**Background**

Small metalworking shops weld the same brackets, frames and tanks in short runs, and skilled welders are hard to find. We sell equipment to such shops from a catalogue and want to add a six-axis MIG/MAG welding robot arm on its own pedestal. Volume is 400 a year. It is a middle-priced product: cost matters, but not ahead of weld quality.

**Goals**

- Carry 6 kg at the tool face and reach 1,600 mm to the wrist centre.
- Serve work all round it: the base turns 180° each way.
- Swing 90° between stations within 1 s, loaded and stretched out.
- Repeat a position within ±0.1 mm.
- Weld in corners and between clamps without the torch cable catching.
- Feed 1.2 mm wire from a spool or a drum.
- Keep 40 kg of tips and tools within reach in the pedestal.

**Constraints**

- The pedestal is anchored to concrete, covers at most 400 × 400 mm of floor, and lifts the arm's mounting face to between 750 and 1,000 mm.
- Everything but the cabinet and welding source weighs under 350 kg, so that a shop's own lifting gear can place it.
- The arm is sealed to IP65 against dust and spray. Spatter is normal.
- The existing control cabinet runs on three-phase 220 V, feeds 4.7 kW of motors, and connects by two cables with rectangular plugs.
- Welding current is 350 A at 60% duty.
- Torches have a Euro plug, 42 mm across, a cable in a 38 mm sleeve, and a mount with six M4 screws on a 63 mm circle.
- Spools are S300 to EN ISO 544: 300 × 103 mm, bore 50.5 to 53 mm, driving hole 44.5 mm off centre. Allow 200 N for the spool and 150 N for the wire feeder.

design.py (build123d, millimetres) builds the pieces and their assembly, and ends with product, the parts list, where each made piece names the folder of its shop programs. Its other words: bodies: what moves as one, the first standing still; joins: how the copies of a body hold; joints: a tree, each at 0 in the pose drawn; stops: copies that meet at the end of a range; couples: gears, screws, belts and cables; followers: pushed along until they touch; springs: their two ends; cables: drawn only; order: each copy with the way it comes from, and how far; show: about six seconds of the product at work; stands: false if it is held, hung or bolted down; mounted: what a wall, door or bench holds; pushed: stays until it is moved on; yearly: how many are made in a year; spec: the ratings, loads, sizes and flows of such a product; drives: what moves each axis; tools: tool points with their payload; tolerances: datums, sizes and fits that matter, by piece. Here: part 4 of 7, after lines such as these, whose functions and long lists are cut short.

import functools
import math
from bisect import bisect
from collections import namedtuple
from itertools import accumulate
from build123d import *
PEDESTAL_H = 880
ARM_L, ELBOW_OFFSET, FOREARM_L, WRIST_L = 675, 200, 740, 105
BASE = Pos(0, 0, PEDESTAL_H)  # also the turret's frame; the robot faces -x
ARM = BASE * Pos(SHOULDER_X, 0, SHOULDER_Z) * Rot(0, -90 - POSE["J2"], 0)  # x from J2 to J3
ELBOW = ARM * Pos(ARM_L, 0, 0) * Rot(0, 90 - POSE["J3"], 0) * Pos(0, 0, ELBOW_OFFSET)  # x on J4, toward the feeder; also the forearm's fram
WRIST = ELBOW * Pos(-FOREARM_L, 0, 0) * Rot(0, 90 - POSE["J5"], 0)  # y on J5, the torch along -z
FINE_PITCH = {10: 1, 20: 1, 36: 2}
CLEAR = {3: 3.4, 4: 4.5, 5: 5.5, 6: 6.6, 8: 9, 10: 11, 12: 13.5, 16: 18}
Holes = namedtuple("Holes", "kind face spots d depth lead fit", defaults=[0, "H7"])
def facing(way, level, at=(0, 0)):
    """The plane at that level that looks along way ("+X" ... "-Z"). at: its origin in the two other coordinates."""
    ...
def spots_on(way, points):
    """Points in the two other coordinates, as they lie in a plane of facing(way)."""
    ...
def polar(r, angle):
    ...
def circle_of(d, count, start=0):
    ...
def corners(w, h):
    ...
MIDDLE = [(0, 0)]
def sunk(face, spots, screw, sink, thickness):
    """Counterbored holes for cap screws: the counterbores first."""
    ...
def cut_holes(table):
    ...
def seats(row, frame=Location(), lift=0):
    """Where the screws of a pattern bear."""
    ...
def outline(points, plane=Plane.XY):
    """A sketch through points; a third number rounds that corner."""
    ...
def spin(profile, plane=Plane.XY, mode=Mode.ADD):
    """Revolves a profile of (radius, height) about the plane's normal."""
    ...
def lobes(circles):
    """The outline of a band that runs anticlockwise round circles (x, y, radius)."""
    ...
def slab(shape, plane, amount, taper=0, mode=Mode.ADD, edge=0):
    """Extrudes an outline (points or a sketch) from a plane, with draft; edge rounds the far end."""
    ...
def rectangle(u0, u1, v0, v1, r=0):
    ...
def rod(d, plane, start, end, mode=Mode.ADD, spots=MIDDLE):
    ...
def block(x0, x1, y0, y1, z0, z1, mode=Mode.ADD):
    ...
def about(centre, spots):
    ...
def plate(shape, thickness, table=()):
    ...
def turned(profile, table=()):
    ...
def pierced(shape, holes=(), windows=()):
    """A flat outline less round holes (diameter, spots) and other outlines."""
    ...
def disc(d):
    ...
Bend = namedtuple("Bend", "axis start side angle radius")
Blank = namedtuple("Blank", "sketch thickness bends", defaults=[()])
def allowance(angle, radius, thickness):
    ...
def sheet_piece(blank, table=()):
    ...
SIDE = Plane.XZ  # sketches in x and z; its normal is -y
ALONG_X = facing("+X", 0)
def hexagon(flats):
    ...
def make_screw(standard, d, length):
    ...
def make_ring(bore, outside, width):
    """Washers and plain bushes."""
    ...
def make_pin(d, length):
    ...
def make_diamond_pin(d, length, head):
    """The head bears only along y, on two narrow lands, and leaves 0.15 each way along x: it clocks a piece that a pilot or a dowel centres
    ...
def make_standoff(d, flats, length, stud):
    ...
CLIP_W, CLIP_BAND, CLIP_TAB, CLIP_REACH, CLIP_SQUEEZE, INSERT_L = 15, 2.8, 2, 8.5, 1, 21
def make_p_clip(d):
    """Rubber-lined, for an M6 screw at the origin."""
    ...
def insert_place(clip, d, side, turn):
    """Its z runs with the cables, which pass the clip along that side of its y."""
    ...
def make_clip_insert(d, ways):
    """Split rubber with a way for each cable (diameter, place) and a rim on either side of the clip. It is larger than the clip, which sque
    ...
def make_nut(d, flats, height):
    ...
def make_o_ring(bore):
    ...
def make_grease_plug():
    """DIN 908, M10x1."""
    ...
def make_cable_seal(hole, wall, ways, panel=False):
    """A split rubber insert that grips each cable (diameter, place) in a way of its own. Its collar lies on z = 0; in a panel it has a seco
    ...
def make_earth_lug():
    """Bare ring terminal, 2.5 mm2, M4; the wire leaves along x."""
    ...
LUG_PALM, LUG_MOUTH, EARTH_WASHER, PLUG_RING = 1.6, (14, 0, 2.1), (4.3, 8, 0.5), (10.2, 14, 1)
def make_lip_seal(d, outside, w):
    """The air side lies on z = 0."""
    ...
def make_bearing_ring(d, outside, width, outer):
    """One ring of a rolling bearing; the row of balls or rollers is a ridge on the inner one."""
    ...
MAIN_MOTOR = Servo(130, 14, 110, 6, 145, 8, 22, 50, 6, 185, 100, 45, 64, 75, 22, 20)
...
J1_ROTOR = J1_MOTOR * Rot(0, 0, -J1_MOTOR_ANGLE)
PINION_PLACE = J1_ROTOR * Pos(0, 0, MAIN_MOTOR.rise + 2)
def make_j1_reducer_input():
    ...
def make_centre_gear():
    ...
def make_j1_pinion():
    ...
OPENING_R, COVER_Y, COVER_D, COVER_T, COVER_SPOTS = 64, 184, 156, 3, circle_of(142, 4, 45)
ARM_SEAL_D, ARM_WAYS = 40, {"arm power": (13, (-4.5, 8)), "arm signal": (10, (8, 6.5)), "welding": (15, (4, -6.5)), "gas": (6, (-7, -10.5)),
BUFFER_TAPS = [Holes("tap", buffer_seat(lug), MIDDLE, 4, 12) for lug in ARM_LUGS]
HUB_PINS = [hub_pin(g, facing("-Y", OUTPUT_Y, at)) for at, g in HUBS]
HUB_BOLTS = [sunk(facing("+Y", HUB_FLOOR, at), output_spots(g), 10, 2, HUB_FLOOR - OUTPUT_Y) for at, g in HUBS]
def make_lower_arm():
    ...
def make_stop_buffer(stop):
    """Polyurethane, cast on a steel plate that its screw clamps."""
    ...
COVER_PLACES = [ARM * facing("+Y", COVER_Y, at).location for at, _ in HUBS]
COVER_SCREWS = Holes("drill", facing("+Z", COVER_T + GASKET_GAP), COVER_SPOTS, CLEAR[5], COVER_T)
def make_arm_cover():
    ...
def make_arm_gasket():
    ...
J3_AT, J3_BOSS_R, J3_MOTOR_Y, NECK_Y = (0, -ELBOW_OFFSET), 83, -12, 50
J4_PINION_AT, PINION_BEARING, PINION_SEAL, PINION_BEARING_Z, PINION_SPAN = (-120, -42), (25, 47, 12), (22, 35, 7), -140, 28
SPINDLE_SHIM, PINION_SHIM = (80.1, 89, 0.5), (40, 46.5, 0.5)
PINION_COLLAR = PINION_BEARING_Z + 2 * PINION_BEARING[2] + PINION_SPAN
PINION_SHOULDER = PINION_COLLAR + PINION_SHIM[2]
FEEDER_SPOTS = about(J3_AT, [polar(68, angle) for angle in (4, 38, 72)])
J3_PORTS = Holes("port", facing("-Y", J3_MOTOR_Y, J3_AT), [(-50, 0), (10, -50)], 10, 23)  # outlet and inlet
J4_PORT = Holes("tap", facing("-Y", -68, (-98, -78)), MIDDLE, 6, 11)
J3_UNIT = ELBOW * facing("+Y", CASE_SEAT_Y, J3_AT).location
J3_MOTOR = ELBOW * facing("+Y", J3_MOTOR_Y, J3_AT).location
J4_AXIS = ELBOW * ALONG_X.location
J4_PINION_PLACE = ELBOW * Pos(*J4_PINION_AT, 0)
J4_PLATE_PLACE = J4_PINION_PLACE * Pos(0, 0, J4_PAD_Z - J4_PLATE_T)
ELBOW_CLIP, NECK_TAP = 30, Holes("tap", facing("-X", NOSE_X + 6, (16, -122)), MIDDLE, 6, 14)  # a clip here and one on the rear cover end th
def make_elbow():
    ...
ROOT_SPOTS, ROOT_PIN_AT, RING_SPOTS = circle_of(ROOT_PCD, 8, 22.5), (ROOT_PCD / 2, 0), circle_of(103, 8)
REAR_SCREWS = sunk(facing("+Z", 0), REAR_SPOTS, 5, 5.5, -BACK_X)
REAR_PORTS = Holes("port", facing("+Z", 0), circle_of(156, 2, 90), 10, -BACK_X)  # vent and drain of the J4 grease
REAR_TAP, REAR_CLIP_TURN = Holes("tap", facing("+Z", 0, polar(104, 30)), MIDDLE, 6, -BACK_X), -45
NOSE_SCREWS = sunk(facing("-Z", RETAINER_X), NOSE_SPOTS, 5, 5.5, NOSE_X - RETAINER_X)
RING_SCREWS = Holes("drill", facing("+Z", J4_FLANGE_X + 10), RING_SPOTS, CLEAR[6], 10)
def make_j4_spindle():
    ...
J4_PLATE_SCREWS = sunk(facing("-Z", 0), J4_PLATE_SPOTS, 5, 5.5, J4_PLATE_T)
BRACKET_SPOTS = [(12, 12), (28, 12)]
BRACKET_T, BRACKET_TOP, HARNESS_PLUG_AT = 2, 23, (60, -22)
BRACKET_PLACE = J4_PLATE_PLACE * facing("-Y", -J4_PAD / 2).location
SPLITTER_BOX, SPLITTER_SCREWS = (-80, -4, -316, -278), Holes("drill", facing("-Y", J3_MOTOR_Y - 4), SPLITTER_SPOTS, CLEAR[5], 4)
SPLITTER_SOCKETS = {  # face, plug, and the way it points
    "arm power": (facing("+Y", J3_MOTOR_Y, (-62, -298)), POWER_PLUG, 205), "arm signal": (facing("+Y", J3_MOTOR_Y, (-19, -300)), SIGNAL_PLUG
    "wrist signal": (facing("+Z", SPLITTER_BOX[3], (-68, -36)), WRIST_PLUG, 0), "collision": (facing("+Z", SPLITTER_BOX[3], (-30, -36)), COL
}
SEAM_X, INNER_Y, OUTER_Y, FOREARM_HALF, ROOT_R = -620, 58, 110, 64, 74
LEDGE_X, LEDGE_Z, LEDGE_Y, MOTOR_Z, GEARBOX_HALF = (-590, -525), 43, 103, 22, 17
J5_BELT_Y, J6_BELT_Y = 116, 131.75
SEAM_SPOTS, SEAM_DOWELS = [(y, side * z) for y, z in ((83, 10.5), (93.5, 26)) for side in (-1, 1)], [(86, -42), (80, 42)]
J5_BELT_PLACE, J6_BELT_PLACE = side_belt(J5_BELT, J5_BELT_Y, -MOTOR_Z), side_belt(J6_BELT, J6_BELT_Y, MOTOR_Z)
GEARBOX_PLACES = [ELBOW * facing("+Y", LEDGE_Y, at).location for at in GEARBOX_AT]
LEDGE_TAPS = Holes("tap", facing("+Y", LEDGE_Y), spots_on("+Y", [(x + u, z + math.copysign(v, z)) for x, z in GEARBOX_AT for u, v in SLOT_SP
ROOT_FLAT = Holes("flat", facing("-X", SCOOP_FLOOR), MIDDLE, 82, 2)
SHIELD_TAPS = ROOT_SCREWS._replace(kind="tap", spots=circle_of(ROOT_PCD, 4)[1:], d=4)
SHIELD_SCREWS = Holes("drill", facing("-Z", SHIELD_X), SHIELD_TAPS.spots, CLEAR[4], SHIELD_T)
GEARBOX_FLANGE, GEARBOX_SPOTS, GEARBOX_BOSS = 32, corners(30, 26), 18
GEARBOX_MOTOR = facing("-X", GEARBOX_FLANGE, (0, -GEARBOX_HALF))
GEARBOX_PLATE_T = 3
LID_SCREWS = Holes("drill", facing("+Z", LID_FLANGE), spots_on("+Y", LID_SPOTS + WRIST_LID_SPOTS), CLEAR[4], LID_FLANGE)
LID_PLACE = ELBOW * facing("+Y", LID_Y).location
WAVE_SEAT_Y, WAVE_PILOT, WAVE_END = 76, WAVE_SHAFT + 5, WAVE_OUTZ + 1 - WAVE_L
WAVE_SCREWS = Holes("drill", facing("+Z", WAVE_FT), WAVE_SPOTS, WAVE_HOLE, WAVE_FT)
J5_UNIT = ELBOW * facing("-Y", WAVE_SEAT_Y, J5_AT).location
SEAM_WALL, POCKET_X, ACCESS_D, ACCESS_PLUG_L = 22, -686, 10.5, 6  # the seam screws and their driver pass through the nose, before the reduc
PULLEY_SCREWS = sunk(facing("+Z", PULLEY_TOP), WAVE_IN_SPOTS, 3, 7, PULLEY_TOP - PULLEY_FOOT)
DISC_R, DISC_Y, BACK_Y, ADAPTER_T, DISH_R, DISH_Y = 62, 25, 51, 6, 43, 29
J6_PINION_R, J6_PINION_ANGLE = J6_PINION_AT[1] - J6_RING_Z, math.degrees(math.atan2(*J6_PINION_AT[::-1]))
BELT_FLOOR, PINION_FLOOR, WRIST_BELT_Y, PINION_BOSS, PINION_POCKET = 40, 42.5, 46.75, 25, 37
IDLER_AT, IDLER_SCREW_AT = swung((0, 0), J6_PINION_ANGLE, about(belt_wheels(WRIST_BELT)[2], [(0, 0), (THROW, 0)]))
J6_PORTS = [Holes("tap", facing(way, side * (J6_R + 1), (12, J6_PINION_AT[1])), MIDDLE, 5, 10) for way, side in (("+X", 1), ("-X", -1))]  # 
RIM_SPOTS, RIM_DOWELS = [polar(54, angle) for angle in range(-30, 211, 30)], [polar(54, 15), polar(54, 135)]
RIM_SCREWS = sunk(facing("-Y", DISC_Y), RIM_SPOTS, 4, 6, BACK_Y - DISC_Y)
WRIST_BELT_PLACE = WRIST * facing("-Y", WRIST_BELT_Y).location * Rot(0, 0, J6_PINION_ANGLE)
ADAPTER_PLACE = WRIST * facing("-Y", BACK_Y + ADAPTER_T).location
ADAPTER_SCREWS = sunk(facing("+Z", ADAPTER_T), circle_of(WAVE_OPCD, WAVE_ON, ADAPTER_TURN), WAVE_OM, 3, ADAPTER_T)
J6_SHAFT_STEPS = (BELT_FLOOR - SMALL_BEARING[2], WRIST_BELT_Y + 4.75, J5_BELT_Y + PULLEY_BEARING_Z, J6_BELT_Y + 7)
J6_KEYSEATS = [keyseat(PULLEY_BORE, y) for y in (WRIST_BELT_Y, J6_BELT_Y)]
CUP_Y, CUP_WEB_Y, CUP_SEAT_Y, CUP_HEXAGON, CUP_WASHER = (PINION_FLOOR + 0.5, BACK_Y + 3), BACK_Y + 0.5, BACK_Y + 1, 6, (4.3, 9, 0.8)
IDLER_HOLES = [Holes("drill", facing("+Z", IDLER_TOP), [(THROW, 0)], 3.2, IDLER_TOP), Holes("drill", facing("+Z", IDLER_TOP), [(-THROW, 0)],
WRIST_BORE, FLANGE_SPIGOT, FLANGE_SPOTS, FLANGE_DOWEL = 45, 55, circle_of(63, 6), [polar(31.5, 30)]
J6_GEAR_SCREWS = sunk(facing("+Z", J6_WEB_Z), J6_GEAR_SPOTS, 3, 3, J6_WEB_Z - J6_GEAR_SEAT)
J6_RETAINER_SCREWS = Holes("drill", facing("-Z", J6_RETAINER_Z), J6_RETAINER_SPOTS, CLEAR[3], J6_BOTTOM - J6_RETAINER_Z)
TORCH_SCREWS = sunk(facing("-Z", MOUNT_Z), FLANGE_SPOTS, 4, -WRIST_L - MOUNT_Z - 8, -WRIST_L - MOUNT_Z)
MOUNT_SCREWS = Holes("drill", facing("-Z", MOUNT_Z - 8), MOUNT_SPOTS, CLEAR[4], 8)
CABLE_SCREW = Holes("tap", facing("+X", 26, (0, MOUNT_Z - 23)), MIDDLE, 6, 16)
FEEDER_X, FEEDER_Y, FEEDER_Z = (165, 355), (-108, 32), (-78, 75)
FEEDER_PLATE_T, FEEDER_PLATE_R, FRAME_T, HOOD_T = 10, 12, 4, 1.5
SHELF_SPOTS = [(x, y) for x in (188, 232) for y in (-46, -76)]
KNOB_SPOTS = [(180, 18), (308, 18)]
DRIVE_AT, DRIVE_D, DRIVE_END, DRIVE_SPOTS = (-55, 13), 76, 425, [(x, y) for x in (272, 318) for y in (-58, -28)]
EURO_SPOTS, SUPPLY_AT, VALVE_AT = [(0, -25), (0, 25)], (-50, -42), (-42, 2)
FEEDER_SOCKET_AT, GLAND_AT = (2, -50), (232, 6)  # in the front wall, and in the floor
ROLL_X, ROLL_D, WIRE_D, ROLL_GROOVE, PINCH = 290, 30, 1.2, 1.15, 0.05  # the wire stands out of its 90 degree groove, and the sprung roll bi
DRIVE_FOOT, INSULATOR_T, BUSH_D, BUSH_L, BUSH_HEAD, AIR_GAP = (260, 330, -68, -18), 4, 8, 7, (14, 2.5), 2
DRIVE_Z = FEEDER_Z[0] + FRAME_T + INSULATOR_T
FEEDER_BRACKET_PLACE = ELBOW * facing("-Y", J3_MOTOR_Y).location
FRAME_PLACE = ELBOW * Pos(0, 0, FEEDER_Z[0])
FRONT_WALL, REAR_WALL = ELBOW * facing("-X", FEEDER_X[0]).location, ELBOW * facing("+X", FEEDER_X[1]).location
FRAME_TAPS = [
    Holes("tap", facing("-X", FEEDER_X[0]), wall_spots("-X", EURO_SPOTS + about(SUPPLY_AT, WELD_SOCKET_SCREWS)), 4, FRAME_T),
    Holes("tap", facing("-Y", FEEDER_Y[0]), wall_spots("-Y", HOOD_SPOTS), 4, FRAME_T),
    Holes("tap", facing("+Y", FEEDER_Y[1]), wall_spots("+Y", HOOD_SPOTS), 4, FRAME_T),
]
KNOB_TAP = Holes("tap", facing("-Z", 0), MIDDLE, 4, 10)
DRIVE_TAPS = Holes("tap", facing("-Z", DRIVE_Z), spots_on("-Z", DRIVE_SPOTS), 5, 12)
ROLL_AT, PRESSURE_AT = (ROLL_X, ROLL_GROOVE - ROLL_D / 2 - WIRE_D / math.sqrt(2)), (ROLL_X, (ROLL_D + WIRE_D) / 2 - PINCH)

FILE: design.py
LEVER_PIVOT, ADJUSTER_AT, ADJUSTER_THREAD = (262, 30), (319, 30), 22
DRIVE_SOCKET, VALVE_SOCKET, CONTROL_SOCKET = facing("-X", DRIVE_FOOT[0], (-76, -8)), facing("-X", -13, (-22, -FRAME_T - 20)), facing("-Z", -20, (0, -8.8))


def make_insulating_plate():
    x0, x1, y0, y1 = DRIVE_FOOT
    return plate(pierced(rectangle(x0 - 4, x1 + 4, y0 - 4, y1 + 4, 8), [(BUSH_D + 0.2, DRIVE_SPOTS)]), INSULATOR_T)


@functools.cache
def make_insulating_bush():
    d, t = BUSH_HEAD
    return turned([(2.6, t), (d / 2, t), (d / 2, 0), (BUSH_D / 2, 0), (BUSH_D / 2, -BUSH_L), (2.6, -BUSH_L)])


def make_wire_drive():
    with BuildPart() as drive:
        slab(rectangle(*DRIVE_FOOT, 6), Plane.XY.offset(DRIVE_Z), 40)
        slab(rectangle(*DRIVE_FOOT[:2], -92, DRIVE_FOOT[3], 6), Plane.XY.offset(DRIVE_Z + 40), 68, edge=5)
        spin([(0, 329), (DRIVE_D / 2, 329), (DRIVE_D / 2, DRIVE_END - 26), (DRIVE_D / 2 - 1, DRIVE_END - 25), (DRIVE_D / 2, DRIVE_END - 24), (DRIVE_D / 2, DRIVE_END, 5), (0, DRIVE_END)], facing("+X", 0, DRIVE_AT))
        slab(rectangle(252, 328, -42, 44, 6), facing("-Y", -8), 11)
        for x in (252, 310):
            block(x, x + 18, -8, 6, -6, 6)
        rod(8, facing("+Y", 0, LEVER_PIVOT), -8, 13)
        rod(5, Plane.XY, 5, ADJUSTER_AT[1] + ADJUSTER_THREAD, spots=[(ADJUSTER_AT[0], 0)])
        rod(DRIVE_PLUG.d, DRIVE_SOCKET, 0, SOCKET_H)
        rod(2.5, ALONG_X, 250, 272, Mode.SUBTRACT)
        rod(2.5, ALONG_X, 308, 330, Mode.SUBTRACT)
        spin([(0, -40), (5.1, -40), (5.1, -30.1), (9.1, -30.1), (9.1, -23.9), (5.1, -23.9), (5.1, 0), (0, 0)], facing("+Y", 0, ROLL_AT), Mode.SUBTRACT)
        cut_holes([DRIVE_TAPS])
    return drive.part


def make_feed_roll():
    r = ROLL_D / 2
    return turned([(0, -39), (5, -39), (5, -30), (9, -30), (9, -24), (5, -24), (5, -6), (r, -6), (r, -ROLL_GROOVE), (r - ROLL_GROOVE, 0), (r, ROLL_GROOVE), (r, 6), (0, 6)])


def make_pressure_lever():
    """It carries the pressure roll, and the adjuster's spring bears on its tail."""
    x, z = ADJUSTER_AT
    with BuildPart() as lever:
        slab(lobes([(*LEVER_PIVOT, 7), (*PRESSURE_AT, 9), (x, z - 5, 4)]), facing("-Y", 12.2), 6)
        spin([(0, -7.5), (7, -7.5), (7, -6.2), (4.97, -6.2), (4.97, 7), (0, 7)], facing("+Y", 0, PRESSURE_AT))
        block(x - 8, x + 8, -7, 12.2, z - 10, z)
        rod(8.1, facing("+Y", 0, LEVER_PIVOT), 0, 13, Mode.SUBTRACT)
        rod(6, Plane.XY, 0, z, Mode.SUBTRACT, [(x, 0)])
    return lever.part


def make_pressure_adjuster():
    """The knob, with the spring in its cup."""
    return turned([(2.5, 0), (7, 0), (7, 16), (9, 16), (9, 30, 2), (0, 30), (0, ADJUSTER_THREAD + 4), (2.5, ADJUSTER_THREAD + 4)])


EURO_SCREWS = Holes("drill", facing("+Z", 4), EURO_SPOTS, CLEAR[4], 4)


def make_euro_socket():
    with BuildPart() as socket:
        slab(lobes([(0, -25, 6), (2, 0, 19), (0, 25, 6), (-2, 0, 19)]), Plane.XY, 4)
        spin([(0, -72), (4, -72), (4, -20), (11.5, -20), (11.5, 0), (16.5, 0), (16.5, 20), (0, 20)])
        rod(SWITCH_PLUG.d, CONTROL_SOCKET, 0, SOCKET_H)  # the socket of the control pins
        rod(3, Plane.XY, -72, 20, Mode.SUBTRACT)
        cut_holes([EURO_SCREWS])
    return socket.part


def make_euro_plug():
    return turned([(1.5, 20), (16.5, 20), (16.5, 8.5), (21, 8.5), (21, 32), (17, 36), (17, 58), (19, 60), (19, 78), (1.5, 78)])


def make_gas_valve():
    with BuildPart() as valve:
        block(-11, 11, -11, 11, -FRAME_T - 36, -FRAME_T)
        rod(24, facing("-Y", -11, (0, -FRAME_T - 20)), 0, 30)  # coil
        rod(SENSOR_PLUG.d + 4, VALVE_SOCKET, -4, 0)
        rod(SENSOR_PLUG.d, VALVE_SOCKET, 0, SOCKET_H)
        rod(10, Plane.XY, -FRAME_T - 9, -FRAME_T, Mode.SUBTRACT)
        rod(4, Plane.XY, -FRAME_T - 36, -FRAME_T, Mode.SUBTRACT)
    return valve.part


def make_gas_fitting():
    with BuildPart() as fitting:
        slab(hexagon(14), Plane.XY, 6)
        spin([(0, -FRAME_T - 7), (5, -FRAME_T - 7), (5, 6), (6.5, 6), (6.5, 22), (5, 24), (0, 24)])
        rod(4, Plane.XY, -FRAME_T - 7, 24, Mode.SUBTRACT)
    return fitting.part


GLAND_H, GLAND_REACH, GLAND_NUT, INLET_REACH, GUIDE_REACH = 21, 8, (12, 15, 3), 20, 22


@functools.cache
def make_gland(d, bore, reach):
    """Glands, couplings and bushes: the thread toward -z."""
    with BuildPart() as gland:
        slab(hexagon(d + 3), Plane.XY, 5)
        spin([(0, -reach), (d / 2, -reach), (d / 2, 5), (d / 2 + 1.4, 5), (d / 2 + 1.4, GLAND_H, 2), (0, GLAND_H)])
        rod(bore, Plane.XY, -reach, GLAND_H, Mode.SUBTRACT)
    return gland.part


# ---------------------------------------------------------------- spool holder, on the turret
SPOOL_PLATE_T, SPOOL_PLATE_R, SPOOL_BEND, SPOOL_BEND_Y = 6, 8, 100, -138
HUB_AT, GUIDE_AT = (168, 448), (183, 632)  # along the plate from its bend, and height
GUARD_R, GUARD_W, GUARD_T, GUARD_ANGLES = 165, 110, 1.5, (95, 185, 275)
GUARD_START, GUARD_WRAP = 75, 265  # the band is open where the wire leaves the spool
GUIDE_BLOCK, GUIDE_BLOCK_SPOTS = (25, 35, 84), [(0, -9), (0, 9)]
STRAP_W, STRAP_T, STRAP_RADII, STRAP_HEIGHTS = 20, 4, (32, 50), (30, 84)
SPOOL_BRACKET_PLACE = BASE * facing("+X", SPOOL_PAD_X).location
SPOOL_REACH = SPOOL_PLATE_T + SPOOL_PLATE_R
SPOOL_FACE = Plane(
    (SPOOL_BEND_Y - polar(SPOOL_REACH, SPOOL_BEND)[1], 0, SPOOL_REACH - polar(SPOOL_REACH, SPOOL_BEND)[0]),
    x_dir=(-polar(1, SPOOL_BEND)[0], 0, polar(1, SPOOL_BEND)[1]), z_dir=(-polar(1, SPOOL_BEND)[1], 0, -polar(1, SPOOL_BEND)[0]))  # the plate's outer face, in the bracket's own frame
SPOOL = SPOOL_BRACKET_PLACE * SPOOL_FACE.location * Pos(*HUB_AT, 0)
GUIDE_BLOCK_PLACE = SPOOL_BRACKET_PLACE * SPOOL_FACE.location * Pos(*GUIDE_AT, 0)
STRAP_SPOTS = [polar(r, angle) for angle in GUARD_ANGLES for r in STRAP_RADII]
STRAP_TAPS = Holes("tap", SPOOL_FACE, about(HUB_AT, STRAP_SPOTS), 5, SPOOL_PLATE_T)


def spool_bracket_blank():
    start = SPOOL_BEND_Y - allowance(SPOOL_BEND, SPOOL_PLATE_R, SPOOL_PLATE_T)
    out = lambda points: [(start - s, z, *r) for s, z, *r in points]
    flange = [(-81, 276, 4), (-81, 330, 4), (-104, 350, 10), (-104, 490, 6)]
    arm = [(24, 490, 10), (130, 652, 10), (203, 652, 8), (203, 520, 30), (232, 476, 30), (232, 420, 30), (200, 370, 30), (80, 276, 30)]
    holes = [(CLEAR[8], SPOOL_SPOTS), (CLEAR[6], out(about(GUIDE_AT, GUIDE_BLOCK_SPOTS))), (12.5, out([HUB_AT]))]
    return Blank(pierced(flange + out(arm), holes), SPOOL_PLATE_T, [Bend("X", SPOOL_BEND_Y, -1, SPOOL_BEND, SPOOL_PLATE_R)])


def make_spool_bracket():
    return sheet_piece(spool_bracket_blank(), [STRAP_TAPS])


GUARD_HOLES = [Holes("drill", Plane((*polar(GUARD_R, angle), 0), x_dir=(0, 0, 1), z_dir=(*polar(1, angle), 0)), [(z, 0) for z in STRAP_HEIGHTS], CLEAR[4], 3) for angle in GUARD_ANGLES]
STRAP_R = GUARD_R - GUARD_T - 0.35
STRAP_PLACES = [SPOOL * Rot(0, 0, angle) * Plane((STRAP_R, 0, 0), x_dir=(0, 0, 1), z_dir=(-1, 0, 0)).location for angle in GUARD_ANGLES]
STRAP_HOLES = Holes("tap", facing("-Z", 0), [(z, 0) for z in STRAP_HEIGHTS], 4, STRAP_T)


def make_spool_guard():
    with BuildPart() as guard:
        revolve(outline(rectangle(GUARD_R - GUARD_T, GUARD_R, STRAP_T, STRAP_T + GUARD_W), SIDE.rotated((0, 0, GUARD_START))), Axis.Z, GUARD_WRAP)
        cut_holes(GUARD_HOLES)
    return guard.part


def guard_strap_blank():
    t, bend = STRAP_T, allowance(90, STRAP_T, STRAP_T)
    back, front = 2 * t, GUARD_W - t
    at = lambda r: back - bend - (STRAP_R - r - 2 * t)
    shape = rectangle(at(STRAP_RADII[0] - 9), front, -STRAP_W / 2, STRAP_W / 2, 4)
    return Blank(pierced(shape, [(CLEAR[5], [(at(r), 0) for r in STRAP_RADII])]), t, [Bend("X", back, -1, 90, t)])


@functools.cache
def make_guard_strap():
    return sheet_piece(guard_strap_blank(), [STRAP_HOLES])


# The hub takes the spool S300 of EN ISO 544: 300 x 103, bore 50.5 to 53, driving hole 10 at 44.5 from the middle
AXLE_D, HUB_D, HUB_Z, HUB_FLANGE, BRAKE_Z, SPRING_L, AXLE_END = 20, 50, (9, 121), (108, 8), 85, 18, 124
# The cap screws tight against the hub's end and turns with it; the spool has 1 of end play. The brake is set once, by a self-locking nut under the cap, and a spool change leaves it alone
SPOOL_W, CAP_D, CAP_T, CAP_BOSS, CAP_FLUTES = 103, 74, 14, (42, 4), (20, circle_of(84, 7))
CAP_THREAD, CAP_REACH, CAP_RELIEF, AXLE_WASHER, BRAKE_NUT = 36, 14, (33, 4), (13, 24, 2.5), (12, 18, 10.8)
HUB_BORE, HUB_TAP = CAP_THREAD - FINE_PITCH[CAP_THREAD], Holes("port", facing("+Z", HUB_Z[1]), MIDDLE, CAP_THREAD, CAP_REACH + 7)
DRIVE_PIN = (8, 20)
DRIVE_PIN_HOLE = Holes("ream", facing("-Z", HUB_Z[0]), [(44.5, 0)], DRIVE_PIN[0], HUB_FLANGE[1])
STUB_D, STUB_FLAT, STUB_Z = 18, 7, (BRAKE_Z - 2, BRAKE_Z + 6)  # its flat keeps the brake washer, and so spring and nut, from turning with the hub
AXLE_PROFILE = [(0, -22), (5, -22), (6, -21), (6, 0), (15, 0), (15, HUB_Z[0]), (AXLE_D / 2 - 0.1, HUB_Z[0]), (AXLE_D / 2 - 0.1, STUB_Z[0] - 1), (STUB_D / 2, STUB_Z[0]), (STUB_D / 2, STUB_Z[1] - 0.5),
                (STUB_D / 2 - 0.5, STUB_Z[1]), (6, STUB_Z[1]), (6, AXLE_END - 1), (5, AXLE_END), (0, AXLE_END)]
AXLE_THREADS = [(-22, -4), (AXLE_END, BRAKE_Z + 12)]
HUB_PROFILE = [(AXLE_D / 2 + 0.5, HUB_Z[0]), (HUB_FLANGE[0] / 2, HUB_Z[0]), (HUB_FLANGE[0] / 2, HUB_Z[0] + HUB_FLANGE[1]), (HUB_D / 2, HUB_Z[0] + HUB_FLANGE[1]), (HUB_D / 2, HUB_Z[1] - 1.5),
               (HUB_D / 2 - 1, HUB_Z[1]), (HUB_BORE / 2, HUB_Z[1]), (HUB_BORE / 2, BRAKE_Z), (AXLE_D / 2, BRAKE_Z), (AXLE_D / 2, HUB_Z[0] + 0.5)]
BRAKE_D, BRAKE_T, SPRING_D, SPRING_WIRE = 32, 3, 24, 2.5
SPRING_Z = BRAKE_Z + BRAKE_T


def make_spool_axle():
    with BuildPart() as axle:
        spin(AXLE_PROFILE)
        block(STUB_FLAT, AXLE_D, -AXLE_D, AXLE_D, *STUB_Z, Mode.SUBTRACT)
    return axle.part


def make_brake_washer():
    hole = pierced(disc(STUB_D + 0.6), windows=[rectangle(STUB_FLAT + 0.3, STUB_D, -STUB_D, STUB_D)])
    return plate(pierced(disc(BRAKE_D), windows=[hole]), BRAKE_T)


def make_spool_hub():
    return turned(HUB_PROFILE, [DRIVE_PIN_HOLE, HUB_TAP])


def make_brake_spring():
    return turned(rectangle(SPRING_D / 2 - SPRING_WIRE, SPRING_D / 2, 0, SPRING_L))


def make_brake_nut():
    d, flats, height = BRAKE_NUT
    with BuildPart() as nut:
        add(make_nut(d, flats, height))
        spin([(d / 2, height), (flats / 2 - 0.5, height), (flats / 2 - 0.5, 1.2 * d, 1.2), (d / 2, 1.2 * d)])  # the collar of its nylon ring
    return nut.part


CAP_PROFILE = [(0, -CAP_REACH), (CAP_THREAD / 2 - 1.2, -CAP_REACH), (CAP_THREAD / 2, 1.2 - CAP_REACH), (CAP_THREAD / 2, 0), (CAP_D / 2, 0), (CAP_D / 2, CAP_T, 3),
               (CAP_BOSS[0] / 2, CAP_T), (CAP_BOSS[0] / 2, CAP_T + CAP_BOSS[1], 3), (0, CAP_T + CAP_BOSS[1])]
CAP_ROOM = Holes("flat", facing("-Z", -CAP_REACH), MIDDLE, 26, CAP_REACH + 6)  # for the brake's nut


def make_spool_cap():
    with BuildPart() as cap:
        spin(CAP_PROFILE)
        spin(rectangle(CAP_RELIEF[0] / 2, CAP_THREAD, -CAP_RELIEF[1], 0), mode=Mode.SUBTRACT)
        rod(CAP_FLUTES[0], Plane.XY, 0, CAP_T, Mode.SUBTRACT, CAP_FLUTES[1])
        cut_holes([CAP_ROOM])
    return cap.part


# The guide arm lies in the middle plane of the winding, and its coupling anchors the conduit over the guard's opening
GUIDE_D, GUIDE_L, GUIDE_EYE, GUIDE_Z = 26, 230, 176, HUB_Z[0] + HUB_FLANGE[1] + SPOOL_W / 2
GUIDE_PROFILE = [(0, 0), (GUIDE_D / 2 - 0.5, 0), (GUIDE_D / 2, 0.5), (GUIDE_D / 2, GUIDE_L - 20), (16, GUIDE_L - 18), (16, GUIDE_L, 4), (0, GUIDE_L)]
GUIDE_FLAT = facing("+Y", 9, (0, GUIDE_EYE))
GUIDE_HOLES = [Holes("tap", facing("-Z", 0), MIDDLE, 8, 18), Holes("flat", GUIDE_FLAT.offset(4), MIDDLE, 23, 4), Holes("tap", GUIDE_FLAT, MIDDLE, 16, 22)]
GUIDE_PLACE = GUIDE_BLOCK_PLACE * Pos(GUIDE_BLOCK[0] / 2, 0, GUIDE_Z) * Rot(0, 90, 0)
GUIDE_BLOCK_TAPS = Holes("tap", facing("-Z", 0), GUIDE_BLOCK_SPOTS, 6, 17)
GUIDE_SCREW = sunk(facing("-X", -GUIDE_BLOCK[0] / 2, (0, GUIDE_Z)), MIDDLE, 8, 9, GUIDE_BLOCK[0])
CONDUIT_D, INLET_TOP = 8, 32


def make_guide_block():
    return plate(corners(*GUIDE_BLOCK[:2]), GUIDE_BLOCK[2], [GUIDE_BLOCK_TAPS, *GUIDE_SCREW])


def make_guide_arm():
    return turned(GUIDE_PROFILE, GUIDE_HOLES)


def make_inlet_coupling():
    """The wire enters by the flared nozzle under the arm."""
    end = -GUIDE_REACH - 26
    with BuildPart() as coupling:
        slab(hexagon(19), Plane.XY, 5)
        spin([(0, end), (6, end), (6, -GUIDE_REACH), (8, -GUIDE_REACH), (8, 5), (9, 5), (9, INLET_TOP, 2), (0, INLET_TOP)])
        spin([(0, end), (5, end), (1.5, end + 6, 15), (1.5, INLET_TOP), (0, INLET_TOP)], mode=Mode.SUBTRACT)
    return coupling.part


# ---------------------------------------------------------------- where the pieces stand
WORLD = Location()
TOP_PLATE_PLACE = Pos(0, 0, PEDESTAL_H - TOP_PLATE_T)
J4_MOTOR_PLACE = J4_PLATE_PLACE
J2_OUTPUT, J3_OUTPUT = ARM * facing("+Y", CASE_SEAT_Y).location, ARM * facing("+Y", CASE_SEAT_Y, (ARM_L, 0)).location
WRIST_MOTOR_PLACES = [place * GEARBOX_MOTOR.location for place in GEARBOX_PLACES]
J5_PULLEYS, J6_PULLEYS, WRIST_PULLEYS = pulley_places(J5_BELT, J5_BELT_PLACE), pulley_places(J6_BELT, J6_BELT_PLACE), pulley_places(WRIST_BELT, WRIST_BELT_PLACE)
J5_INPUT = J5_PULLEYS[0] * Pos(0, 0, WAVE_SEAT_Y - J5_BELT_Y) * Rot(180, 0, 0)
J6_SHAFT_PLACE, J6_PINION_PLACE = [place * Rot(180, 0, 0) * Pos(0, 0, -WRIST_BELT_Y) * Rot(0, 0, 360 * teeth / WRIST_BELT.first) for place, teeth in zip(WRIST_PULLEYS, (-2, 0))]
THRUST_PLACE = WRIST * facing("+Y", 0, J6_PINION_AT).location
IDLER_PLACE = WRIST * facing("+Y", BELT_FLOOR, IDLER_AT).location * Rot(0, 0, -J6_PINION_ANGLE)
ROLL_PLACE, PRESSURE_PLACE = [ELBOW * facing("+Y", 0, at).location for at in (ROLL_AT, PRESSURE_AT)]
DOG_PLACE = BASE * facing("+X", DOG_X - DOG_T / 2, (0, DOG_Z)).location * Rot(0, 0, 90 - DOG_SWING)
SUPPLY_PLACE, VALVE_PLACE, FEEDER_SOCKET_PLACE = [FRONT_WALL * Pos(*spots_on("-X", [at])[0], 0) for at in (SUPPLY_AT, VALVE_AT, FEEDER_SOCKET_AT)]
FEEDER_PLUG_PLACE = FEEDER_SOCKET_PLACE * Pos(0, 0, SOCKET_COLLAR)
CONDUIT_PLACE = GUIDE_PLACE * GUIDE_FLAT.location
GLAND_PLACES = [REAR_WALL, FRAME_PLACE * facing("-Z", 0, GLAND_AT).location]
PORTS = seats(GREASE_PORT, BASE) + [place for port in (J1_PORT, *J2_PORTS) for place in seats(port, BASE)] + seats(J3_PORTS, ELBOW) + seats(REAR_PORTS, J4_AXIS)
POST_PLACE = BASE * POST_TAP.face.location
BUFFER_PLACES = [ARM * row.face.location for row in BUFFER_TAPS]
CLIPS = {
    "base": POST_PLACE * Pos(0, 0, CLIP_POST[2]) * Rot(0, 0, -BASE_CLIP_TURN), "neck": ELBOW * NECK_TAP.face.location,
    "rear": J4_AXIS * REAR_TAP.face.location * Rot(0, 0, REAR_CLIP_TURN), "loop": TOWER_PLACE * TOWER_TAP.face.location,
}
INSERTS = {name: insert_place(CLIPS[name], *how) for name, how in {"base": (BASE_CLIP, -1, 94.5), "neck": (ELBOW_CLIP, 1, -4.5), "rear": (ELBOW_CLIP, -1, -107.5)}.items()}
SPLITTER_PLUGS = {name: ELBOW * face.location * Rot(0, 0, turn) for name, (face, _, turn) in SPLITTER_SOCKETS.items()}
DRIVE_PLUG_PLACE, VALVE_PLUG_PLACE, SWITCH_PLUG_PLACE = ELBOW * DRIVE_SOCKET.location, VALVE_PLACE * VALVE_SOCKET.location, FRONT_WALL * CONTROL_SOCKET.location
PLUGS = {  # power and brake, then encoder
    "J1": plug_places(MAIN_MOTOR, J1_MOTOR, (60, 60)), "J2": plug_places(MAIN_MOTOR, J2_MOTOR, (45, 45)),
    "J3": plug_places(ELBOW_MOTOR, J3_MOTOR, (150, 150)), "J4": plug_places(J4_MOTOR, J4_MOTOR_PLACE, (0, 0)),
    "J5": plug_places(WRIST_MOTOR, WRIST_MOTOR_PLACES[0]), "J6": plug_places(WRIST_MOTOR, WRIST_MOTOR_PLACES[1]),
}


def up(frame, *heights):
    return [frame * Pos(0, 0, z) for z in heights]


def over(frames, *rows):
    return [place for frame in frames for row in rows for place in seats(row, frame)]


PLACES = {
    "Side plate": [Rot(0, 0, turn) * facing("+X", COLUMN_W / 2 - COLUMN_T, (0, FOOT_PLATE_T)).location for turn in (0, 180)],
    "Shelf": [Rot(0, 0, turn) * Pos(0, COLUMN_T / 2, top - SHELF_T) for turn in (180, 0) for top in SHELF_TOPS],
    "Anchor stud": [Pos(*spot, ANCHOR_TOP) for spot in BOLT_SPOTS],
    "Anchor washer": [Pos(*spot, FOOT_PLATE_T) for spot in BOLT_SPOTS],
    "Anchor nut": [Pos(*spot, FOOT_PLATE_T + 3) for spot in BOLT_SPOTS],
    "Clocking pin": [place for row, frame in ((TOP_PLATE_PINS, TOP_PLATE_PLACE), (CARRIER_PIN, BASE), *[(row, ARM) for row in HUB_PINS]) for place in seats(row, frame, -row.depth)[-1:]],
    "Case pin": [frame * Pos(-g.pcd / 2, 0, -CASE_PIN[1] / 2) for frame, g in ((J1_UNIT, J1_GEAR), (J2_UNIT, J2_GEAR), (J3_UNIT, J3_GEAR))],
    "Dog buffer": [BASE * Pos(DOG_X, side * DOG_BUFFER_Y, ANVIL_Z) for side in (1, -1)],
    "Welding socket": [WELD_SOCKET_PLACE, SUPPLY_PLACE],
    "Feeder socket": [FEEDER_INLET_PLACE, FEEDER_SOCKET_PLACE],
    "Socket nut": up(FEEDER_INLET_PLACE, -PANEL_T - SOCKET_NUT[2]) + up(FEEDER_SOCKET_PLACE, -FRAME_T - SOCKET_NUT[2]),
    "Standoff": [PANEL_PLACE * Pos(*spot, 0) * Rot(0, 180, 0) for spot in about(BOARD_AT, BOARD_SPOTS)],
    "Earth washer": EARTH_PLACES,
    "Earth lug": [place * Pos(0, 0, EARTH_WASHER[2]) for place in EARTH_PLACES],
    "Plug ring": PORTS,
    "Grease plug": [place * Pos(0, 0, PLUG_RING[2]) for place in PORTS],
    "Main motor": [J1_MOTOR, J2_MOTOR],
    "Main motor rotor": [J1_ROTOR, J2_MOTOR],
    "Main motor O-ring": up(J1_MOTOR, -0.5) + up(J2_MOTOR, -0.5),
    "Main motor plug": [PLUGS[joint][0] for joint in ("J1", "J2")],
    "Main encoder plug": [PLUGS[joint][1] for joint in ("J1", "J2")],
    "Elbow plug": [PLUGS[joint][0] for joint in ("J3", "J4")],
    "Elbow encoder plug": [PLUGS[joint][1] for joint in ("J3", "J4")],
    "Wrist plug": [PLUGS[joint][0] for joint in ("J5", "J6")],
    "Encoder plug": [PLUGS[joint][1] for joint in ("J5", "J6")],
    "Elbow clip": [CLIPS["neck"], CLIPS["rear"]],
    "Stop buffer": BUFFER_PLACES[:2],
    "Elbow buffer": BUFFER_PLACES[2:],
    "Arm gasket": COVER_PLACES,
    "Arm cover": [place * Pos(0, 0, GASKET_GAP) for place in COVER_PLACES],
    "Arm cable seal": [COVER_PLACES[0] * Pos(0, 0, GASKET_GAP) * Rot(180, 0, 0), COVER_PLACES[1] * Pos(0, 0, GASKET_GAP + COVER_T) * Rot(0, 0, 180)],
    "Pinion bearing": up(J4_PINION_PLACE, PINION_BEARING_Z, PINION_COLLAR - PINION_BEARING[2]),
    "Pinion shim": up(J4_PINION_PLACE, PINION_BEARING_Z - PINION_SHIM[2], PINION_SHOULDER - PINION_SHIM[2]),
    "Seam dowel": [ELBOW * facing("+X", SEAM_X - 10, spot).location for spot in SEAM_DOWELS],
    "Guide post": seats(ROOT_FLAT._replace(spots=SHIELD_TAPS.spots), ELBOW),
    "Access plug": [ELBOW * facing("+X", -FOREARM_L - math.sqrt(FOREARM_HALF ** 2 - (abs(z) + ACCESS_D / 2) ** 2), (y, z)).location for y, z in SEAM_SPOTS],
    "Wrist dowel": [WRIST * facing("+Y", BACK_Y - 5, spot).location for spot in RIM_DOWELS] + [WRIST * Pos(*FLANGE_DOWEL[0], -WRIST_L - 5)],
    "Gearbox": GEARBOX_PLACES,
    "Gearbox output": [pulleys[1] * Pos(0, 0, LEDGE_Y - y) for pulleys, y in ((J5_PULLEYS, J5_BELT_Y), (J6_PULLEYS, J6_BELT_Y))],
    "Gearbox plate": [GEARBOX_PLACES[0], GEARBOX_PLACES[1] * Rot(0, 0, 180)],
    "Wrist motor": WRIST_MOTOR_PLACES,
    "Side pulley": [J5_PULLEYS[1], J6_PULLEYS[1], *up(J6_SHAFT_PLACE, J6_BELT_Y)],
    "Wrist pulley": up(J6_SHAFT_PLACE, WRIST_BELT_Y),
    "Pulley key": [J6_SHAFT_PLACE * seat.face.offset(-KEY_SEAT).location for seat in J6_KEYSEATS],
    "Small bearing": up(J6_SHAFT_PLACE, J6_SHAFT_STEPS[0], J6_SHAFT_STEPS[2]),
    "Hood knob": [ELBOW * Pos(*spot, FEEDER_Z[1]) for spot in KNOB_SPOTS],
    "Insulating bush": seats(DRIVE_TAPS, ELBOW, INSULATOR_T + FRAME_T),
    "Gland nut": [place * Pos(0, 0, -wall - GLAND_NUT[2]) for place, wall in zip([*GLAND_PLACES, GAS_INLET_PLACE], (FRAME_T, FRAME_T, PANEL_T))],
    "Guard strap": STRAP_PLACES,
    "Axle washer": up(SPOOL, -SPOOL_PLATE_T - AXLE_WASHER[2], SPRING_Z + SPRING_L),
}

Screws = namedtuple("Screws", "standard d length places")
CAP, BUTTON, SET = "ISO4762", "ISO7380", "ISO4026"
# Cap screws are of class 12.9. Screws that clamp through a gasket, pass a cover's wall or open into a grease room are set in sealing thread lock.
# Metal faces that shut in grease or cables and have no O-ring get flange sealant: battery case, J4 motor plate, output ring, forearm seam, J5 reducer, adapter plate, J6 ring gear's pilot, J6 retainer.
SCREWS = {
    "Foot bolt, thread lock": Screws(CAP, 16, 30, seats(FOOT_BOLTS[0], BASE)),
    "Carrier bolt": Screws(CAP, 10, 40, seats(CARRIER_BOLTS[0], BASE)),
    "Bottom cover screw": Screws(BUTTON, 4, 8, seats(FLOOR_SCREWS, FLOOR_PLACE)),
    "Earth screw": Screws(CAP, 4, 6, [place * Pos(0, 0, LUG_PALM) for place in PLACES["Earth lug"]]),
    "Type plate screw": Screws(BUTTON, 3, 6, seats(TYPE_PLATE_HOLES, TYPE_PLATE_PLACE)),
    "Panel screw": Screws(CAP, 5, 12, seats(PANEL_SCREWS, PANEL_PLACE)),

    "Connector screw": Screws(CAP, 4, 8, over(CONNECTOR_PLACES, CONNECTOR_FLANGE) + seats(SOCKET_FLANGE, WELD_SOCKET_PLACE)),
    "Board screw": Screws(BUTTON, 3, 6, seats(BOARD_HOLES, BOARD_PLACE)),
    "Battery screw": Screws(BUTTON, 3, 8, seats(BATTERY_TAPS[0], BATTERY_PLACE, PANEL_T) + seats(BATTERY_TAPS[1], BATTERY_PLACE, BATTERY_LID_T)),
    "J1 case bolt": Screws(CAP, 10, 45, seats(case_holes(J1_GEAR)[0], J1_UNIT)),
    "Centre gear screw": Screws(CAP, 5, 20, seats(GEAR_SCREWS[0], GEAR_PLACE)),
    "Pinion screw, thread lock": Screws(CAP, 6, 16, up(PINION_PLACE, PINION_L + 2)),
    "J1 motor screw": Screws(CAP, 8, 30, seats(motor_screws(MAIN_MOTOR), J1_MOTOR)),
    "J2 case bolt": Screws(CAP, 8, 30, seats(case_holes(J2_GEAR)[0], J2_UNIT)),
    "J2 motor screw": Screws(CAP, 8, 25, seats(motor_screws(MAIN_MOTOR), J2_MOTOR)),
    "Draw bolt, thread lock": Screws(CAP, 6, 40, up(J2_MOTOR, MAIN_MOTOR.reach + INPUT_WEB) + up(J3_MOTOR, ELBOW_MOTOR.reach + INPUT_WEB)),
    "Tower screw": Screws(CAP, 5, 16, seats(TOWER_SCREWS[0], TOWER_PLACE)),
    "Clip screw": Screws(CAP, 6, 12, [place * Pos(0, 0, CLIP_TAB) for place in CLIPS.values()]),
    "Buffer screw": Screws(CAP, 4, 12, [place * Pos(0, 0, BUFFER_PLATE) for place in BUFFER_PLACES]),
    "J2 hub bolt": Screws(CAP, 10, 40, seats(HUB_BOLTS[0][0], ARM)),
    "J3 hub bolt": Screws(CAP, 10, 40, seats(HUB_BOLTS[1][0], ARM)),
    "Arm cover screw": Screws(CAP, 5, 12, over(COVER_PLACES, COVER_SCREWS)),
    "J3 case bolt": Screws(CAP, 6, 25, seats(case_holes(J3_GEAR)[0], J3_UNIT)),
    "J3 motor screw": Screws(CAP, 6, 20, seats(motor_screws(ELBOW_MOTOR), J3_MOTOR)),
    "Rear cover screw": Screws(CAP, 5, 16, seats(REAR_SCREWS[0], J4_AXIS)),
    "J4 retainer screw": Screws(CAP, 5, 16, seats(NOSE_SCREWS[0], J4_AXIS)),
    "J4 gear screw": Screws(CAP, 6, 20, seats(RING_SCREWS, J4_AXIS)),
    "J4 plate screw": Screws(CAP, 5, 25, seats(J4_PLATE_SCREWS[0], J4_PLATE_PLACE)),
    "J4 motor screw": Screws(CAP, 5, 16, seats(motor_screws(J4_MOTOR), J4_MOTOR_PLACE)),
    "J4 grease screw": Screws(SET, 6, 8, seats(J4_PORT, ELBOW)),
    "Bracket screw": Screws(CAP, 4, 8, [BRACKET_PLACE * Pos(*spot, BRACKET_T) for spot in BRACKET_SPOTS]),
    "Splitter screw": Screws(CAP, 5, 12, seats(SPLITTER_SCREWS, ELBOW)),
    "Forearm bolt": Screws(CAP, 6, 40, seats(ROOT_FLAT._replace(spots=ROOT_SPOTS), ELBOW)),
    "Guide flange screw": Screws(BUTTON, 4, 10, seats(SHIELD_SCREWS, J4_AXIS)),
    "Seam screw": Screws(CAP, 6, 35, [ELBOW * facing("-X", SEAM_X - SEAM_WALL, spot).location for spot in SEAM_SPOTS]),
    "Gearbox screw": Screws(BUTTON, 4, 10, [place * Pos(*spot, GEARBOX_PLATE_T) for place in GEARBOX_PLACES for spot in GEARBOX_SPOTS]),
    "Wrist motor screw": Screws(CAP, 4, 12, over(WRIST_MOTOR_PLACES, motor_screws(WRIST_MOTOR))),
    "Tension screw": Screws(CAP, 4, 12, seats(LEDGE_TAPS, ELBOW, GEARBOX_PLATE_T)),
    "Forearm cover screw": Screws(CAP, 4, 12, seats(LID_SCREWS, LID_PLACE)),
    "J5 reducer screw": Screws(CAP, 3, 16, seats(WAVE_SCREWS, J5_UNIT)),
    "J5 pulley screw": Screws(CAP, 3, 12, seats(PULLEY_SCREWS[0], J5_PULLEYS[0])),
    "Side pulley screw, thread lock": Screws(SET, 3, 8, [place * ALONG_X.offset(key_top(PULLEY_BORE) + 8).location for place in PLACES["Side pulley"]]),
    "Wrist pulley screw, thread lock": Screws(SET, 3, 8, [place * ALONG_X.offset(key_top(PULLEY_BORE) + 8).location for place in PLACES["Wrist pulley"]]),
    "Pinion pulley screw, thread lock": Screws(BUTTON, 4, 8, up(J6_PINION_PLACE, CUP_SEAT_Y + CUP_WASHER[2])),
    "Idler screw, thread lock": Screws(BUTTON, 3, 16, seats(IDLER_HOLES[0], IDLER_PLACE)),
    "J6 grease screw": Screws(SET, 5, 6, [place for port in J6_PORTS for place in seats(port, WRIST, -1)]),
    "Adapter screw, thread lock": Screws(CAP, 4, 8, seats(ADAPTER_SCREWS[0], ADAPTER_PLACE)),
    "Rim screw": Screws(CAP, 4, 25, seats(RIM_SCREWS[0], WRIST)),
    "J6 gear screw": Screws(CAP, 3, 16, seats(J6_GEAR_SCREWS[0], WRIST)),
    "J6 retainer screw": Screws(CAP, 3, 12, seats(J6_RETAINER_SCREWS, WRIST)),
    "Torch adapter screw": Screws(CAP, 4, 16, seats(TORCH_SCREWS[0], WRIST)),
    "Torch mount screw": Screws(CAP, 4, 16, seats(MOUNT_SCREWS, WRIST)),
    "Torch cable screw": Screws(SET, 6, 12, seats(CABLE_SCREW, WRIST, 12 - CABLE_SCREW.depth)),
    "Feeder bracket screw, thread lock": Screws(CAP, 8, 25, [FEEDER_BRACKET_PLACE * Pos(*spot, FEEDER_PLATE_T) for spot in FEEDER_SPOTS]),
    "Feeder frame screw, thread lock": Screws(CAP, 6, 12, [FRAME_PLACE * Pos(*spot, FRAME_T) for spot in SHELF_SPOTS]),
    "Wire drive screw, thread lock": Screws(BUTTON, 5, 20, [place * Pos(0, 0, BUSH_HEAD[1]) for place in PLACES["Insulating bush"]]),
    "Feeder socket screw": Screws(CAP, 4, 8, seats(EURO_SCREWS, FRONT_WALL) + seats(SOCKET_FLANGE, SUPPLY_PLACE)),
    "Hood screw": Screws(BUTTON, 4, 6, seats(FRAME_TAPS[1], FRAME_PLACE, HOOD_T)),
    "Door screw": Screws(BUTTON, 4, 6, seats(FRAME_TAPS[2], FRAME_PLACE, HOOD_T)),
    "Knob screw": Screws(BUTTON, 4, 10, [place for knob in PLACES["Hood knob"] for place in seats(KNOB_TAP, knob, HOOD_T)]),
    "Spool bracket screw, thread lock": Screws(CAP, 8, 20, [SPOOL_BRACKET_PLACE * Pos(*spot, SPOOL_PLATE_T) for spot in SPOOL_SPOTS]),
    "Strap screw": Screws(BUTTON, 5, 10, seats(STRAP_TAPS, SPOOL_BRACKET_PLACE, STRAP_T)),
    "Guard screw": Screws(BUTTON, 4, 6, over([SPOOL], *GUARD_HOLES)),
    "Guide block screw, thread lock": Screws(CAP, 6, 20, seats(GUIDE_BLOCK_TAPS, GUIDE_BLOCK_PLACE, SPOOL_PLATE_T)),
    "Guide arm screw, thread lock": Screws(CAP, 8, 30, seats(GUIDE_SCREW[0], GUIDE_BLOCK_PLACE)),
}


def screw(name):
    return make_screw(*SCREWS[name][:3])


if __name__ == "__main__":
    assembly = Compound(children=[
        Pos(0, 0, 0) * make_foot_plate(),  # Foot plate-1
        SIDE.location * Pos(0, FOOT_PLATE_T, -COLUMN_T / 2) * make_web(),  # Web-1
        *[place * make_side_plate() for place in PLACES["Side plate"]],  # Side plate
        *[place * make_shelf() for place in PLACES["Shelf"]],  # Shelf
        TOP_PLATE_PLACE * make_top_plate(),  # Top plate-1
        BASE * Pos(*FOOT_PIN_SPOTS[0], -HUB_PIN[1] / 2) * make_pin(*HUB_PIN),  # Foot dowel-1
        *[place * make_diamond_pin(*HUB_PIN, HUB_PIN[1] / 2) for place in PLACES["Clocking pin"]],  # Clocking pin
        *[place * make_diamond_pin(*CASE_PIN, CASE_PIN[1] / 2) for place in PLACES["Case pin"]],  # Case pin
        *[place * make_anchor() for place in PLACES["Anchor stud"]],  # Anchor stud
        *[place * make_ring(17, 30, 3) for place in PLACES["Anchor washer"]],  # Anchor washer
        *[place * make_nut(16, 24, 14.8) for place in PLACES["Anchor nut"]],  # Anchor nut
        BASE * make_base(),  # Base-1
        BASE * Pos(0, 0, CARRIER_Z - TUBE_FLANGE_T) * make_cable_tube(),  # Cable tube-1
        BASE * Pos(0, 0, TUBE_TOP) * make_tube_liner(),  # Tube liner-1
        BASE * BASE_GROOVES[0][0].offset(-0.5).location * make_o_ring(BASE_GROOVES[0][1]),  # Carrier O-ring-1
        BASE * BASE_GROOVES[1][0].offset(-0.5).location * make_o_ring(BASE_GROOVES[1][1]),  # Tube O-ring-1
        POST_PLACE * make_standoff(*CLIP_POST),  # Clip post-1
        CLIPS["base"] * make_p_clip(BASE_CLIP),  # Base clip-1
        INSERTS["base"] * make_clip_insert(BASE_CLIP, TUBE_WAYS),  # Base clip insert-1
        TYPE_PLATE_PLACE * make_type_plate(),  # Type plate-1
        BASE * facing("+X", DOG_X - DOG_PIN[1] / 2, (0, DOG_Z)).location * make_ring(0.5 * DOG_PIN[0], *DOG_PIN),  # Stop pin-1
        DOG_PLACE * make_stop_dog(),  # Stop dog-1
        *[place * make_dog_buffer() for place in PLACES["Dog buffer"]],  # Dog buffer
        FLOOR_PLACE * Pos(0, 0, -GASKET_T) * make_bottom_gasket(),  # Bottom gasket-1
        FLOOR_PLACE * make_bottom_cover(),  # Bottom cover-1
        *[place * make_ring(*EARTH_WASHER) for place in PLACES["Earth washer"]],  # Earth washer
        *[place * make_earth_lug() for place in PLACES["Earth lug"]],  # Earth lug
        GAS_INLET_PLACE * make_gland(12, 4, INLET_REACH),  # Gas inlet-1
        PANEL_PLACE * Pos(0, 0, -GASKET_T) * make_connector_gasket(),  # Connector gasket-1
        PANEL_PLACE * make_connector_plate(),  # Connector plate-1
        CONNECTOR_PLACES[0] * make_base_connector(POWER_CODE),  # Base connector-1
        CONNECTOR_PLACES[0] * make_connector_hood(POWER_CODE),  # Connector hood-1
        CONNECTOR_PLACES[1] * make_base_connector(SIGNAL_CODE),  # Signal connector-1
        CONNECTOR_PLACES[1] * make_connector_hood(SIGNAL_CODE),  # Signal hood-1
        *[place * make_welding_socket() for place in PLACES["Welding socket"]],  # Welding socket
        *[place * make_standoff(*BOARD_POST) for place in PLACES["Standoff"]],  # Standoff
        BOARD_PLACE * make_battery_board(),  # Battery board-1
        BATTERY_PLACE * make_battery_case(),  # Battery case-1
        BATTERY_PLACE * Pos(0, 0, BATTERY_FLOOR) * make_battery(),  # Battery-1
        BATTERY_PLACE * Pos(0, 0, BATTERY_CASE[2]) * make_battery_lid(),  # Battery lid-1
        *[place * make_feeder_socket() for place in PLACES["Feeder socket"]],  # Feeder socket
        *[place * make_nut(*SOCKET_NUT) for place in PLACES["Socket nut"]],  # Socket nut
        FEEDER_INLET_PLACE * Pos(0, 0, SOCKET_COLLAR) * make_socket_cap(),  # Socket cap-1
        *[place * make_ring(*PLUG_RING) for place in PLACES["Plug ring"]],  # Plug ring
        *[place * make_grease_plug() for place in PLACES["Grease plug"]],  # Grease plug
        *[place * screw("Foot bolt, thread lock") for place in SCREWS["Foot bolt, thread lock"].places],  # Foot bolt, thread lock
        *[place * screw("Carrier bolt") for place in SCREWS["Carrier bolt"].places],  # Carrier bolt
        *[place * screw("Bottom cover screw") for place in SCREWS["Bottom cover screw"].places],  # Bottom cover screw
        *[place * screw("Earth screw") for place in SCREWS["Earth screw"].places],  # Earth screw
        *[place * screw("Type plate screw") for place in SCREWS["Type plate screw"].places],  # Type plate screw
        *[place * screw("Panel screw") for place in SCREWS["Panel screw"].places],  # Panel screw
        *[place * screw("Connector screw") for place in SCREWS["Connector screw"].places],  # Connector screw
        *[place * screw("Board screw") for place in SCREWS["Board screw"].places],  # Board screw
        *[place * screw("Battery screw") for place in SCREWS["Battery screw"].places],  # Battery screw
        BASE * make_turret(),  # Turret-1
        TOWER_PLACE * make_cable_tower(),  # Cable tower-1
        TOWER_PLACE * Pos(0, 0, -0.5) * make_o_ring(TOWER_GROOVE[1]),  # Tower O-ring-1
        TOWER_PLACE * Pos(0, 0, TOWER_H) * make_cable_seal(*TOWER_SEAL, TUBE_WAYS),  # J1 cable seal-1
        CLIPS["loop"] * make_p_clip(LOOP_D),  # Loop clip-1
        J1_UNIT * make_reducer_case(J1_GEAR),  # J1 reducer case-1
        J1_UNIT * make_reducer_output(J1_GEAR),  # J1 reducer output-1
        GEAR_PLACE * make_j1_reducer_input(),  # J1 reducer input-1
        J1_UNIT * Pos(0, 0, 0.5) * make_o_ring(J1_GEAR.spigot + 2),  # J1 O-ring-1
        GEAR_PLACE * make_centre_gear(),  # Centre gear-1
        GEAR_PLACE * Pos(0, 0, GEAR_W) * make_ring(*GEAR_SPACER),  # Gear spacer-1
        BASE * Pos(0, 0, J1_BEARING_Z) * make_bearing_ring(*J1_BEARING, False),  # J1 bearing inner ring-1
        BASE * Pos(0, 0, J1_BEARING_Z) * make_bearing_ring(*J1_BEARING, True),  # J1 bearing outer ring-1
        BASE * Pos(0, 0, J1_SEAL_Z) * Rot(180, 0, 0) * make_lip_seal(*J1_SEAL),  # J1 seal-1
        PINION_PLACE * make_j1_pinion(),  # J1 pinion-1
        PINION_PLACE * Pos(0, 0, PINION_L) * make_ring(6.6, 30, 2),  # Pinion washer-1
        *[place * make_motor_stator(MAIN_MOTOR) for place in PLACES["Main motor"]],  # Main motor stator
        *[place * make_motor_rotor(MAIN_MOTOR) for place in PLACES["Main motor rotor"]],  # Main motor rotor
        *[place * make_motor_brake(MAIN_MOTOR) for place in PLACES["Main motor"]],  # Main motor brake
        *[place * make_motor_encoder(MAIN_MOTOR) for place in PLACES["Main motor"]],  # Main motor encoder
        *[place * make_o_ring(MAIN_MOTOR.spigot + 2) for place in PLACES["Main motor O-ring"]],  # Main motor O-ring
        *[place * make_plug(*MAIN_PLUG) for place in PLACES["Main motor plug"]],  # Main motor plug
        *[place * make_plug(*MAIN_ENCODER_PLUG) for place in PLACES["Main encoder plug"]],  # Main encoder plug
        J2_UNIT * make_reducer_case(J2_GEAR),  # J2 reducer case-1
        J2_OUTPUT * make_reducer_output(J2_GEAR),  # J2 reducer output-1
        J2_UNIT * make_reducer_input(J2_GEAR, MAIN_MOTOR, J2_MOTOR_Y - CASE_SEAT_Y),  # J2 reducer input-1
        J2_UNIT * Pos(0, 0, 0.5) * make_o_ring(J2_GEAR.spigot + 2),  # J2 O-ring-1
        *[place * screw("J1 case bolt") for place in SCREWS["J1 case bolt"].places],  # J1 case bolt
        *[place * screw("Centre gear screw") for place in SCREWS["Centre gear screw"].places],  # Centre gear screw
        *[place * screw("Pinion screw, thread lock") for place in SCREWS["Pinion screw, thread lock"].places],  # Pinion screw, thread lock
        *[place * screw("J1 motor screw") for place in SCREWS["J1 motor screw"].places],  # J1 motor screw
        *[place * screw("J2 case bolt") for place in SCREWS["J2 case bolt"].places],  # J2 case bolt
        *[place * screw("J2 motor screw") for place in SCREWS["J2 motor screw"].places],  # J2 motor screw
        *[place * screw("Draw bolt, thread lock") for place in SCREWS["Draw bolt, thread lock"].places],  # Draw bolt, thread lock
        *[place * screw("Tower screw") for place in SCREWS["Tower screw"].places],  # Tower screw
        *[place * screw("Clip screw") for place in SCREWS["Clip screw"].places],  # Clip screw
        ARM * make_lower_arm(),  # Lower arm-1
        *[place * make_stop_buffer(J2_STOP) for place in PLACES["Stop buffer"]],  # Stop buffer
        *[place * make_stop_buffer(J3_STOP) for place in PLACES["Elbow buffer"]],  # Elbow buffer
        *[place * make_arm_gasket() for place in PLACES["Arm gasket"]],  # Arm gasket
        *[place * make_arm_cover() for place in PLACES["Arm cover"]],  # Arm cover
        *[place * make_cable_seal(ARM_SEAL_D, COVER_T, ARM_WAYS, panel=True) for place in PLACES["Arm cable seal"]],  # Arm cable seal
        *[place * screw("Buffer screw") for place in SCREWS["Buffer screw"].places],  # Buffer screw
        *[place * screw("J2 hub bolt") for place in SCREWS["J2 hub bolt"].places],  # J2 hub bolt
        *[place * screw("J3 hub bolt") for place in SCREWS["J3 hub bolt"].places],  # J3 hub bolt
        *[place * screw("Arm cover screw") for place in SCREWS["Arm cover screw"].places],  # Arm cover screw
        ELBOW * make_elbow(),  # Elbow-1
        J3_UNIT * make_reducer_case(J3_GEAR),  # J3 reducer case-1
        J3_OUTPUT * make_reducer_output(J3_GEAR),  # J3 reducer output-1
        J3_UNIT * make_reducer_input(J3_GEAR, ELBOW_MOTOR, J3_MOTOR_Y - CASE_SEAT_Y),  # J3 reducer input-1
        J3_UNIT * Pos(0, 0, 0.5) * make_o_ring(J3_GEAR.spigot + 2),  # J3 O-ring-1
        J3_MOTOR * make_motor_stator(ELBOW_MOTOR),  # J3 motor stator-1
        J3_MOTOR * make_motor_rotor(ELBOW_MOTOR),  # J3 motor rotor-1
        J3_MOTOR * make_motor_brake(ELBOW_MOTOR),  # J3 motor brake-1
        J3_MOTOR * make_motor_encoder(ELBOW_MOTOR),  # J3 motor encoder-1
        J4_MOTOR_PLACE * make_motor_stator(J4_MOTOR),  # J4 motor stator-1
        J4_MOTOR_PLACE * make_motor_rotor(J4_MOTOR),  # J4 motor rotor-1
        J4_MOTOR_PLACE * make_motor_brake(J4_MOTOR),  # J4 motor brake-1
        J4_MOTOR_PLACE * make_motor_encoder(J4_MOTOR),  # J4 motor encoder-1
        J3_MOTOR * Pos(0, 0, -0.5) * make_o_ring(ELBOW_MOTOR.spigot + 2),  # J3 motor O-ring-1
        *[place * make_plug(*ELBOW_PLUG) for place in PLACES["Elbow plug"]],  # Elbow plug
        *[place * make_plug(*ELBOW_ENCODER_PLUG) for place in PLACES["Elbow encoder plug"]],  # Elbow encoder plug
        J4_AXIS * make_j4_spindle(),  # J4 spindle-1
